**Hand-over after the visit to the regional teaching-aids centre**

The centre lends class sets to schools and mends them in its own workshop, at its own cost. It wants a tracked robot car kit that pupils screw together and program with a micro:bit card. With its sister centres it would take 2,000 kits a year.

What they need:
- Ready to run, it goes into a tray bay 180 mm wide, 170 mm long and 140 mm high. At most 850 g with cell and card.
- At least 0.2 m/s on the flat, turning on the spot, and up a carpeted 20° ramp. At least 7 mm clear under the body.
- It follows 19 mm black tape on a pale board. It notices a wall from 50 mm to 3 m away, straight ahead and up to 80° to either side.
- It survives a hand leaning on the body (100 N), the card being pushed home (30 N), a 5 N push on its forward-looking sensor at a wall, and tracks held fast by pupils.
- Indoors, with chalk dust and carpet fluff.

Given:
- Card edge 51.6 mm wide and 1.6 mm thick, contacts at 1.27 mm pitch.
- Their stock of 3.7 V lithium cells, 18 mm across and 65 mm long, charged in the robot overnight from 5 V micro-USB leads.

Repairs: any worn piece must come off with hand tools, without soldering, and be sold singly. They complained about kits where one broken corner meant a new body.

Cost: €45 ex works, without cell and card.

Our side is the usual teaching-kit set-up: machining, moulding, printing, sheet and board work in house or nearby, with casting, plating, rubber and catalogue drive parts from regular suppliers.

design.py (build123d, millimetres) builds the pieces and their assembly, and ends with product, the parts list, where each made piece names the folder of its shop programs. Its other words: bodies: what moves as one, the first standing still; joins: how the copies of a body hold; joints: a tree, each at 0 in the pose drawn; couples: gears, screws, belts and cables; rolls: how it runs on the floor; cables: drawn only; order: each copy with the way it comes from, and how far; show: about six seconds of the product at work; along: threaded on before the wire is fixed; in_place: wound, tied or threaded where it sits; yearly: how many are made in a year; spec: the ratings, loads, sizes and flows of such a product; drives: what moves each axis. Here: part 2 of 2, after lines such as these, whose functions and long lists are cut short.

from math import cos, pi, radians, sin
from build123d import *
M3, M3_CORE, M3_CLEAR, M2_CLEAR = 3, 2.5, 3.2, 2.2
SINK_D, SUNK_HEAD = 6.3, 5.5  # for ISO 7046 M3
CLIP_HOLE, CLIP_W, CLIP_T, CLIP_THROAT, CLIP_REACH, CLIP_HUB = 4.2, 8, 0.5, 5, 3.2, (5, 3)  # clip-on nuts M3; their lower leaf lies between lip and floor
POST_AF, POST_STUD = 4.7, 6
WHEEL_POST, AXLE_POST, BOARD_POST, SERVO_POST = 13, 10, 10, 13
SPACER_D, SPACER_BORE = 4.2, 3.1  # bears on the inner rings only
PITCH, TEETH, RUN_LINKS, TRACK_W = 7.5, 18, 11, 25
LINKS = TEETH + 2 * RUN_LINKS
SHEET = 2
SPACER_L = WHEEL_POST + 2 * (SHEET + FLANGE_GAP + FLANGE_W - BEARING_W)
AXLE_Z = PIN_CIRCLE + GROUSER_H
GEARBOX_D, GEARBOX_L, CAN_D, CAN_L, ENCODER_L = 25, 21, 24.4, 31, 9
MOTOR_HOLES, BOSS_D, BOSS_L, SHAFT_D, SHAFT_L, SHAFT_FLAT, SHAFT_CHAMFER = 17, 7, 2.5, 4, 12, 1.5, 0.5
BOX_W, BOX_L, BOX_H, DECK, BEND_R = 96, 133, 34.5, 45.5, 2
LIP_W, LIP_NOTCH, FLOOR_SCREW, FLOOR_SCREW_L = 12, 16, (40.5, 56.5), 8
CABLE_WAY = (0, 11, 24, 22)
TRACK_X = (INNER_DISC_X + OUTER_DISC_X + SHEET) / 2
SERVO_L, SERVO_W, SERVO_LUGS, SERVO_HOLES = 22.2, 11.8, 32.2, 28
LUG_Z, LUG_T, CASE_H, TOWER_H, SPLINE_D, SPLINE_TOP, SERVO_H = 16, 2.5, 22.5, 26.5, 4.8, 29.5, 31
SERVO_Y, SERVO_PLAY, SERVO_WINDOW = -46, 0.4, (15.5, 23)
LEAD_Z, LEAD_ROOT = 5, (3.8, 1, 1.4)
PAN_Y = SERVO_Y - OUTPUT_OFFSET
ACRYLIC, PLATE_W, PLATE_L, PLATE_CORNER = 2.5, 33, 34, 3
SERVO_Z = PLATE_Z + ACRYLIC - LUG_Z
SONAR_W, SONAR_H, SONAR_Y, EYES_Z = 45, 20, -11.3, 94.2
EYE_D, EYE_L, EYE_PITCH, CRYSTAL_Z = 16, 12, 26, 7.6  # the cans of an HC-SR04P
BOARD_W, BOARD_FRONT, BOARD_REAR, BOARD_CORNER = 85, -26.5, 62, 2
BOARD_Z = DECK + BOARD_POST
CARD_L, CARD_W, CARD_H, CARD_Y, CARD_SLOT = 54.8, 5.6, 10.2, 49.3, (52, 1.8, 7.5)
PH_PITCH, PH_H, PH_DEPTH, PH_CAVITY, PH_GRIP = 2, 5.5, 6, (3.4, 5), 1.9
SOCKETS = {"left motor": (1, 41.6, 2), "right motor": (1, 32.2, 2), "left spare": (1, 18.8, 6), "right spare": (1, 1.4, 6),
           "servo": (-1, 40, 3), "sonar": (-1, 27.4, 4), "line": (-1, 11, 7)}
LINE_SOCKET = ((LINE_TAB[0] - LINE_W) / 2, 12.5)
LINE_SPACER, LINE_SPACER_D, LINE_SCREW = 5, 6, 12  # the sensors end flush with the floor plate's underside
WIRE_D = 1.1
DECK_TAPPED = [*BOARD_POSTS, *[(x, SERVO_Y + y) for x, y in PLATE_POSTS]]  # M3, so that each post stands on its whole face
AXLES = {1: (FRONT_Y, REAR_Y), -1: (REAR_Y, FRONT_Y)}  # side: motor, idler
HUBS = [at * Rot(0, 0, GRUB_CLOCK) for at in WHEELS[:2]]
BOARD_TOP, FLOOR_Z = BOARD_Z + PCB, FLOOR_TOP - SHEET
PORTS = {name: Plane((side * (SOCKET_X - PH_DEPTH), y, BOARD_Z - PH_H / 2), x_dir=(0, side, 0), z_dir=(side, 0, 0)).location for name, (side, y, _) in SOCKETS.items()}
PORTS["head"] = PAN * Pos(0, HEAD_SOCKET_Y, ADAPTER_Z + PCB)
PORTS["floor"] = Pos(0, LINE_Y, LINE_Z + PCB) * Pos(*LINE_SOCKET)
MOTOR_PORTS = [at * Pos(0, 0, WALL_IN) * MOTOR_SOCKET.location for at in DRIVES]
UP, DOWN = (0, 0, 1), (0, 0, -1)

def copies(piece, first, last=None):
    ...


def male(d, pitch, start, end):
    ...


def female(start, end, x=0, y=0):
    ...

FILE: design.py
def sunk(length, material="stainless steel 304", finish="stainless steel"):
    return {"bought": f"ISO 7046 countersunk cross screw M3 x {length}, {material}", "material": material, "finish": finish,
            "threads": [male(M3, 0.5, (M3 - SINK_D) / 2, -length)]}


def post(length, stud):
    threads = [female(length, length - 6), male(M3, 0.5, 0, -POST_STUD)] if stud else [female(0, length)]
    return {"bought": f"hexagon brass post M3 x {length}, " + ("male-female" if stud else "female"), "material": "brass C360", "finish": "brass", "threads": threads}


def connector(name, grams):
    return {"bought": name, "material": "PA6", "finish": "#f1ecdc plastic", "grams": grams}


def part_of(unit, material, finish, grams, **more):
    return {"bought": unit, "material": material, "finish": finish, "grams": grams, **more}


def wheel_copies(k):
    return [*copies("Wheel post", 3 * k + 1, 3 * k + 3), *copies("Wheel screw", 6 * k + 1, 6 * k + 6)]


def put(names, way=None, travel=20):
    step = {"put": [names] if isinstance(names, str) else names}
    return {**step, "from": list(way), "travel": travel} if way else step


def wheel_steps(k, side, inner, outer):
    out, inward = (side, 0, 0), (-side, 0, 0)
    return [put(inner), put(copies("Wheel post", 3 * k + 1, 3 * k + 3), out), put(copies("Wheel screw", 6 * k + 1, 6 * k + 3), inward),
            put(outer, out), put(copies("Wheel screw", 6 * k + 4, 6 * k + 6), out)]


def post_steps(k, side):
    """The idler's post, drawn to its slot between two washers."""
    out, inward = (side, 0, 0), (-side, 0, 0)
    return [put(f"Axle washer-{2 * k + 1}", inward, 10), put(f"Axle stud-{k + 1}", inward, 10), put(f"Axle washer-{2 * k + 2}", out), put(f"Axle post-{k + 1}", out)]


def side_steps(k, side):
    """Motor, coupling, axle and both wheels of one side."""
    n, out, inward = k + 1, (side, 0, 0), (-side, 0, 0)
    bearing = lambda j: [f"Bearing outer ring-{2 * k + j}", f"Bearing inner ring-{2 * k + j}"]
    return [
        {"put": [f"Gearmotor-{n}", f"Motor shaft-{n}"], "path": [[-side * 14, 0, 0], [0, 0, -40]]},
        put(copies("Motor screw", 2 * k + 1, 2 * k + 2), out),
        put(f"Encoder plug-{n}", (0, side, 0), 10),
        put(f"Coupling-{n}", out),
        put(f"Coupling screw-{n}", Plane(HUBS[k]).x_dir, 10),
        {"group": f"drive wheel {n}", "steps": wheel_steps(k, side, f"Inner drive disc-{n}", f"Outer drive disc-{n}")},
        put(f"@drive wheel {n}", out, 30),
        put(f"Hub screw-{n}", out),
        {"group": f"idler {n}", "steps": [*wheel_steps(k + 2, side, f"Idler disc-{2 * k + 1}", f"Idler disc-{2 * k + 2}"), put(bearing(1), inward),
                                          put(f"Axle spacer-{n}", out), put(bearing(2), out)]},
        put(f"@idler {n}", out, 30),
        put(f"Axle screw-{n}", out, 30)]


def pole(port, poles, k):
    """Where the wire of pole k leaves its plug, and which way."""
    mouth = Plane(port * Pos((k - (poles - 1) / 2) * PH_PITCH, 0, PH_DEPTH + PH_GRIP))
    return list(mouth.origin), list(mouth.z_dir)


def into_board(name, k):
    """A wire runs out along the deck, turns up and enters its plug under the board's edge."""
    side, _, poles = SOCKETS[name]
    (x, y, z), _ = pole(PORTS[name], poles, k)
    low = DECK + WIRE_D / 2 + 0.1
    return [[[x, y, low], [side, 0, 0]], [[x + side * (z - low) / 2, y, (z + low) / 2], [0, 0, 1]], [[x, y, z], [-side, 0, 0]]]


def wire(finish, way, head=0, d=WIRE_D):
    return {"d": d, "finish": finish, "through": [["head" if k < head else "frame", *point] for k, point in enumerate(way)]}


def motor_wire(k, j):
    start, way = pole(MOTOR_PORTS[k], 6, 5 * j)
    end = into_board(("left motor", "right motor")[k], j)
    x, y = CABLE_WAY[2] / 2 - 2, CABLE_WAY[1] + 2 - 8 * k + 2 * j
    return wire("white plastic", [[start, way], [[x, y, DECK - 7], UP], [[x, y, DECK - 1], UP], [[x + 5, y + 3, DECK + 3], [1, 1, 0]],
                                  [[30, end[0][0][1], DECK + 2], [1, 0, -0.1]], *end])


def line_wire(k):
    """Up from the sensor's tab, past the left motor's tail and across to the cable way."""
    start, way = pole(PORTS["floor"], 7, k)
    end = into_board("line", 6 - k)
    x, y, high = start[0] - LINE_SOCKET[0], end[0][0][1], AXLE_Z + GEARBOX_D / 2
    return wire("white plastic", [[start, way], [[start[0], start[1], high - 7], [0, 0, 1]], [[start[0], start[1] + 7, high], [0, 1, 0]], [[x, y - 6, high], [0, 1, 0]],
                                  [[x, y, DECK - 1.5], [0, 0, 1]], [[x - 4.5, y, DECK + 3], [-1, 0, 0]], [[-30, y, DECK + 2], [-1, 0, -0.1]], *end])


def sonar_wire(k):
    start, way = pole(PORTS["head"], 4, k)
    end = into_board("sonar", 3 - k)
    x, gap = 3.5 + (k - 1.5) * 1.3, (BOARD_FRONT + SERVO_Y + PLATE_L / 2) / 2
    return wire("white plastic", [[start, way], [[x - 2.5, -34.5, 96], [0, 1, 0]], [[x - 1, gap - 1, 84], [0, 0.1, -1]], [[x, gap, BOARD_Z], [0, 0, -1]],
                                  [[x, gap + 6, DECK + 5], [0, 1, 0]], [[x - 17, 14, DECK + 6], [0, 1, 0]], [[-30, end[0][0][1], DECK + 2], [-1, 0, -0.1]], *end], head=2)


def servo_wire(k, finish):
    """Out of the servo's front, down beside it through the deck, and over the left motor to the cable way."""
    front, end = SERVO_Y - SERVO_L / 2, into_board("servo", 2 - k)
    x, z, lane = (k - 1) * 1.2, SERVO_Z + LEAD_Z, (SERVO_W + SERVO_WINDOW[0]) / 4
    y, rise, high = front + 6.4 - 1.2 * k, CABLE_WAY[1] + CABLE_WAY[3] / 2 - 1.5, AXLE_Z + GEARBOX_D / 2 + 1 + 0.6 * k
    return wire(finish, [[[x, front - LEAD_ROOT[1], z], [0, -1, 0]], [[(x + lane) / 2, front - 4.2, z + 1 - k], [1, 0, 0]], [[lane, front + 1, z + 1.2 - 1.2 * k], [0, 1, 0]],
                         [[lane, y, DECK - 1], DOWN], [[lane + 1.2 * k, y + 6, high], [0, 1, 0]], [[lane - 1 + 1.2 * k, rise - 6, high], [0, 1, 0]],
                         [[lane - 1 + 1.2 * k, rise, DECK - 0.5], UP], [[lane - 2 + 1.2 * k, rise + 6, DECK + 5], [-0.3, 1, 0]],
                         [[-30, end[0][0][1], DECK + 2], [-1, 0, -0.1]], *end])


BLUE_METAL, BLUE_ACRYLIC = "#1f56e0 anodised aluminium", "#1e78f0 plastic"
GEARMOTOR = "DC gear motor 25GA-370, 6 V 2 W, 45:1, with Hall encoder"
SERVO = "micro servo SG90, 4.8 V, 180 degrees, its lead crimped for a PH plug"
SONAR_UNIT = "ultrasonic module HC-SR04P, 3.3 to 5 V"
BEARING = "flanged ball bearing F683ZZ, 3 x 7 x 3"
HOLDER = "cell holder BH-18650-PC, 3.7 V, with nickel-plated contacts"
CAP_SCREW = {"bought": "ISO4762 M3x6", "finish": "stainless steel"}
SONAR_COPIES = ["Sonar board-1", *copies("Sonar can", 1, 2), *copies("Sonar mesh", 1, 2), "Sonar crystal-1", *copies("Sonar chip", 1, 3), "Sonar pins-1"]
UNDER_BOARD = [*copies("Motor socket", 1, 2), *copies("Spare socket", 1, 2), "Servo socket-1", "Sonar socket-1", "Line socket-1"]

product = {
    "name": "Tracked micro:bit robot car",
    "yearly": 2000,
    "pieces": {
        "Chassis box": {"folder": "chassis_box", "material": "aluminium 5052-H32", "finish": BLUE_METAL,
                        "threads": [female(DECK, DECK - SHEET, x, y) for x, y in DECK_TAPPED]},
        "Floor plate": {"folder": "floor_plate", "material": "aluminium 5052-H32", "finish": BLUE_METAL},
        "Idler disc": {"folder": "idler_disc", "material": "aluminium 5052-H32", "finish": BLUE_METAL},
        "Inner drive disc": {"folder": "inner_drive_disc", "material": "aluminium 5052-H32", "finish": BLUE_METAL},
        "Outer drive disc": {"folder": "outer_drive_disc", "material": "aluminium 5052-H32", "finish": BLUE_METAL},
        "Coupling": {"folder": "coupling", "material": "brass C360", "finish": "brass"},
        "Track": {"bought": f"model tank track, a closed chain of {LINKS} acetal links on steel pins, pitch {PITCH}, {TRACK_W} wide", "material": "acetal (POM)", "finish": "black plastic", "grams": 30},
        "Servo plate": {"folder": "servo_plate", "material": "acrylic", "finish": BLUE_ACRYLIC},
        "Cat face": {"folder": "cat_face", "material": "acrylic", "finish": BLUE_ACRYLIC},
        "Driver board": {"folder": "driver_board", "material": "FR4", "finish": "#1a4f96 plastic"},
        "Line sensor board": {"folder": "line_sensor_board", "material": "FR4", "finish": "#1a4f96 plastic"},
        "Adapter board": {"folder": "adapter_board", "material": "FR4", "finish": "#1a4f96 plastic"},
        "Gearmotor": part_of(GEARMOTOR, "mild steel S235", "zinc steel", 98, threads=[female(0, -5.5, i * MOTOR_HOLES / 2) for i in (-1, 1)]),
        "Motor shaft": part_of(GEARMOTOR, "steel C45", "steel", 2),
        "Bearing outer ring": part_of(BEARING, "bearing steel 100Cr6", "steel", 0.35),
        "Bearing inner ring": part_of(BEARING, "bearing steel 100Cr6", "steel", 0.15),
        "Servo case": part_of(SERVO, "ABS", "#1a2fb8 plastic", 8.5),
        "Servo output": part_of(SERVO, "acetal (POM)", "white plastic", 0.5),
        "Servo horn": part_of("double-arm horn for a 4.8 mm servo spline", "PA6", "white plastic", 0.4),
        "Sonar board": part_of(SONAR_UNIT, "FR4", "#1a4f96 plastic", 3),
        "Sonar can": part_of(SONAR_UNIT, "aluminium 1050-H14", "aluminium", 2),
        "Sonar mesh": part_of(SONAR_UNIT, "PA6", "black plastic", 0.05),
        "Sonar crystal": part_of(SONAR_UNIT, "steel DC01", "steel", 0.5),
        "Sonar chip": part_of(SONAR_UNIT, "bakelite", "black plastic", 0.15),
        "Sonar pins": part_of(SONAR_UNIT, "brass C260", "steel", 0.4),
        "Sonar header": part_of("female header connector 1 x 4, 2.54 pitch, 3 A", "PBT-GF30", "black plastic", 0.3),
        "Cell holder": part_of(HOLDER, "PA6", "black plastic", 8),
        "Cell contact": part_of(HOLDER, "stainless spring steel 301", "nickel", 0.5),
        "Card socket": part_of(f"micro:bit card edge socket, upright, surface mount, 2 x 40 contacts at 1.27, slot {CARD_SLOT[0]} long", "PBT-GF30", "black plastic", 4),
        "Power switch": part_of("slide switch C&K JS202011JCQN, 0.3 A", "PA6", "black plastic", 0.3),
        "Motor socket": connector("socket JST S2B-PH-SM4-TB, 2 A", 0.3),
        "Servo socket": connector("socket JST S3B-PH-SM4-TB, 2 A", 0.4),
        "Sonar socket": connector("socket JST S4B-PH-SM4-TB, 2 A", 0.5),
        "Spare socket": connector("socket JST S6B-PH-SM4-TB, 2 A", 0.6),
        "Line socket": connector("socket JST S7B-PH-SM4-TB, 2 A", 0.7),
        "Adapter socket": connector("socket JST B4B-PH-SM4-TB, 2 A", 0.5),
        "Line sensor socket": connector("socket JST B7B-PH-SM4-TB, 2 A", 0.7),
        "Motor plug": connector("plug JST PHR-2", 0.2),
        "Servo plug": connector("plug JST PHR-3", 0.2),
        "Sonar plug": connector("plug JST PHR-4", 0.3),
        "Encoder plug": connector("plug JST PHR-6", 0.3),
        "Line plug": connector("plug JST PHR-7", 0.4),
        "Wheel post": post(WHEEL_POST, False),
        "Axle post": post(AXLE_POST, False),
        "Axle stud": post(BOARD_POST, True),
        "Board post": post(BOARD_POST, True),
        "Servo post": post(SERVO_POST, True),
        "Wheel screw": CAP_SCREW, "Hub screw": CAP_SCREW, "Plate screw": CAP_SCREW, "Board screw": CAP_SCREW,
        "Axle screw": {"bought": "ISO4762 M3x25", "finish": "stainless steel"},
        "Floor screw": sunk(FLOOR_SCREW_L), "Motor screw": sunk(6), "Coupling screw": sunk(6), "Sensor screw": sunk(LINE_SCREW),
        "Axle washer": {"bought": "ISO7089 M3", "finish": "stainless steel"},
        "Axle spacer": {"bought": f"round brass spacer {SPACER_BORE} x {SPACER_D} x {SPACER_L:g}", "material": "brass C360", "finish": "brass"},
        "Holder screw": sunk(6, "PA6", "black plastic"),
        "Holder nut": {"bought": "nylon hexagon nut M3", "material": "PA6", "finish": "black plastic", "threads": [female(0, 2.4)]},
        "Lip nut": {"bought": f"clip-on nut M3 for {SHEET} mm sheet, stainless spring steel", "material": "stainless spring steel 301", "finish": "stainless steel",
                    "threads": [female(0, CLIP_HUB[1])]},
        "Sensor spacer": {"bought": f"round nylon spacer {M3_CLEAR} x {LINE_SPACER_D} x {LINE_SPACER}", "material": "PA6", "finish": "white plastic"},
        "Sensor nut": {"bought": "ISO4032 M3"},
        "Servo screw": {"bought": "ISO7045 M2x8"},
        "Servo nut": {"bought": "ISO4032 M2"},
        "Horn screw": {"bought": "pan head tapping screw 2 x 4", "material": "cold-heading steel C10C", "finish": "zinc steel", "threads": [male(2, -0.6, 0, -4)]},
    },
    "bodies": {
        "frame": ["Chassis box-1"],
        **{f"{side} drive wheel": [*[f"{piece}-{k + 1}" for piece in ("Motor shaft", "Coupling", "Coupling screw", "Inner drive disc", "Outer drive disc", "Hub screw")], *wheel_copies(k)]
           for k, side in enumerate(("left", "right"))},
        **{f"{side} idler": [*copies("Idler disc", 2 * k + 1, 2 * k + 2), *copies("Bearing outer ring", 2 * k + 1, 2 * k + 2), *wheel_copies(k + 2)]
           for k, side in enumerate(("left", "right"))},
        "head": ["Servo output-1", "Servo horn-1", *copies("Horn screw", 1, 3), "Adapter board-1", "Sonar header-1", "Adapter socket-1", "Sonar plug-2", *SONAR_COPIES, "Cat face-1"],
    },
    "joins": [
        *[[name, "Chassis box-1", "clamp"] for name in copies("Lip nut", 1, 4)],  # each springs on to its lip, and slides off by hand
        # A light fit that only keeps the ring from creeping: the flange and the axle hold each bearing in
        *[[f"Bearing outer ring-{k}", f"Idler disc-{k}", "press"] for k in range(1, 5)],
        *[[name, "Driver board-1", "solder"] for name in (*copies("Cell contact", 1, 2), "Card socket-1", "Power switch-1", *UNDER_BOARD)],
        ["Line sensor socket-1", "Line sensor board-1", "solder"],
        ["Sonar header-1", "Adapter board-1", "solder"],
        ["Adapter socket-1", "Adapter board-1", "solder"],
        ["Servo horn-1", "Servo output-1", "press"],  # a push fit on 20 splines, drawn round and held by the middle screw
        *[["Cat face-1", name, "clamp"] for name in copies("Sonar can", 1, 2)],  # each eye's tongue is a spring jaw
        # Pins and plugs are held by their contact springs and detents, and come out by hand
        ["Sonar pins-1", "Sonar header-1", "press"],
        *[[f"Motor plug-{k}", f"Motor socket-{k}", "press"] for k in (1, 2)],
        *[[f"Encoder plug-{k}", f"Gearmotor-{k}", "press"] for k in (1, 2)],
        ["Servo plug-1", "Servo socket-1", "press"],
        ["Sonar plug-1", "Sonar socket-1", "press"],
        ["Sonar plug-2", "Adapter socket-1", "press"],
        ["Line plug-1", "Line socket-1", "press"],
        ["Line plug-2", "Line sensor socket-1", "press"],
    ],
    "joints": [
        *[{"name": f"{name} {joint}", "type": "hinge", "on": "frame", "moves": f"{name} {body}", "at": [side * TRACK_X, y, AXLE_Z], "axis": [1, 0, 0]}
          for name, side in (("left", 1), ("right", -1)) for joint, body, y in zip(("drive", "idler"), ("drive wheel", "idler"), AXLES[side])],
        {"name": "pan", "type": "hinge", "on": "frame", "moves": "head", "at": [0, PAN_Y, SERVO_Z + TOWER_H], "axis": [0, 0, 1], "range": [-90, 90]},
    ],
    "couples": [{"follows": f"{side} idler", "drive": f"{side} drive", "between": [f"Idler disc-{2 * k + row}", f"{disc}-{k + 1}"], "belt": f"Track-{k + 1}"}
                for k, side in enumerate(("left", "right")) for row, disc in ((1, "Inner drive disc"), (2, "Outer drive disc"))],
    "rolls": {"along": [0, -1, 0], "wheels": [["left drive", "Outer drive disc-1"], ["right drive", "Outer drive disc-2"]]},
    "drives": [
        {"joint": "left drive", "by": ["Gearmotor-1", "Motor shaft-1"], "rated": 0.07, "peak": 0.25, "speed": 660},
        {"joint": "right drive", "by": ["Gearmotor-2", "Motor shaft-2"], "rated": 0.07, "peak": 0.25, "speed": 660},
        {"joint": "pan", "by": ["Servo case-1", "Servo output-1"], "rated": 0.06, "peak": 0.18, "speed": 600},
    ],
    # Rails: the cell, 3.7 V, 6 A through its fuse, reversed-cell guard and protection switches; the charger gives it 0.5 A and has a thermistor;
    # 5 V, 3.5 A, from the boost converter: all three drives stalled, with lamps and logic, take 3.1 A (5.2 A from the cell);
    # 3.3 V, 0.3 A, from the regulator, for PWM chip, converter and sensors, and through a diode for the card.
    # The power switch is the only stop: it shuts the boost converter down, which parts both rails from the cell.
    # Each gearmotor (0.2 A running, 0.3 A at rated torque, 1 A stalled): one half of the TB6612, by two white wires; its encoder is not wired.
    # Servo (0.65 A stalled): 5 V and channel 0 of the PCA9685, by its own three wires.
    # Ultrasonic module: 3.3 V, trigger and echo on card pins 1 and 2, by four wires to the adapter.
    # Line sensor: 3.3 V and five inputs of the 10-bit converter, by seven wires.
    "cables": [
        *[motor_wire(k, j) for k in (0, 1) for j in (0, 1)],
        *[line_wire(k) for k in range(7)],
        *[sonar_wire(k) for k in range(4)],
        *[servo_wire(k, finish) for k, finish in enumerate(("#6b3a22 plastic", "#d0281e plastic", "#f08a24 plastic"))],
    ],
    # The lips' nuts are clipped on after anodising. Coupling, hub, axle and motor screws and all posts go in with medium threadlocker
    "order": [
        put("Chassis box-1"),
        *[{"put": copies("Lip nut", first, first + 1), "path": [[inward, 0, 0], [0, 0, -20]]} for first, inward in ((1, 15), (3, -15))],
        *post_steps(0, 1), *post_steps(1, -1), *side_steps(0, 1), *side_steps(1, -1),
        # Each track is pinned shut with its idler slid in; the idler is then drawn out to 2 of sag, and its stud tightened from the open underside
        {"put": copies("Track", 1, 2), "in_place": "opened"},
        # The servo's plug goes ahead of it through plate and deck; its lead and the motors' are laid to the cable way while the box is still open
        put(copies("Servo post", 1, 4), UP),
        {"group": "servo", "steps": [put("Servo plate-1"), put(["Servo case-1", "Servo output-1"], UP, 30), put(copies("Servo screw", 1, 2), UP),
                                     {"put": ["Servo nut-1"], "path": [[0, 0, -4], [0, -15, 0]]}, put("Servo nut-2", DOWN)]},
        put("@servo", UP, 30), put(copies("Plate screw", 1, 4), UP),
        {"group": "line sensor", "steps": [put("Line sensor board-1"), put("Line sensor socket-1", UP)]},
        {"group": "floor", "steps": [put("Floor plate-1"), put(copies("Sensor screw", 1, 2), DOWN), put(copies("Sensor spacer", 1, 2), UP),
                                     put("@line sensor", UP), put(copies("Sensor nut", 1, 2), UP), put("Line plug-2", UP)]},
        put("@floor", DOWN, 30), put(copies("Floor screw", 1, 4), DOWN),
        put(copies("Board post", 1, 4), UP),
        {"group": "driver", "steps": [put("Driver board-1"), put(UNDER_BOARD, DOWN), put(["Card socket-1", "Power switch-1"], UP),
                                      put(["Cell holder-1", *copies("Cell contact", 1, 2)], UP), put(copies("Holder screw", 1, 2), UP, 30), put(copies("Holder nut", 1, 2), DOWN)]},
        put("@driver", UP, 30), put(copies("Board screw", 1, 4), UP),
        put(copies("Motor plug", 1, 2), (1, 0, 0), 8), put(["Servo plug-1", "Sonar plug-1", "Line plug-1"], (-1, 0, 0), 8),
        {"group": "adapter", "steps": [put("Adapter board-1"), put(["Sonar header-1", "Adapter socket-1"], UP), put("Servo horn-1", DOWN), put(copies("Horn screw", 1, 2), UP)]},
        put("@adapter", UP), put("Horn screw-3", UP), put("Sonar plug-2", UP),
        # The face goes on with the module in the hand, so that its pins take no push
        {"group": "face", "steps": [put(SONAR_COPIES), put("Cat face-1", (0, -1, 0))]},
        put("@face", UP),
    ],
    "show": [
        {"move": {"roll": 150}, "seconds": 1.6},
        {"move": {"pan": 90}, "seconds": 0.8},
        {"move": {"pan": -90}, "seconds": 1.3},
        {"move": {"pan": 0}, "seconds": 0.7},
        {"move": {"roll": 0}, "seconds": 1.6},
    ],
    "spec": {
        "grams": 759,
        "volts": 3.7,
        # The drives stalled, a hand leaning on the deck, the card pushed home, and the head driven against a wall
        "loads": [{"joint": "left drive", "newton_metres": 0.25}, {"joint": "right drive", "newton_metres": 0.25}, {"joint": "pan", "newton_metres": 0.18},
                  {"on": "Chassis box-1", "newtons": 100, "way": list(DOWN), "at": [30, -33, DECK]},
                  {"on": "Card socket-1", "newtons": 30, "way": list(DOWN), "at": [0, CARD_Y, BOARD_TOP + CARD_H]},
                  {"on": "Sonar can-1", "newtons": 5, "way": [0, 1, 0], "at": [-EYE_PITCH / 2, PAN_Y + SONAR_Y - EYE_L, EYES_Z]}],
    },
}
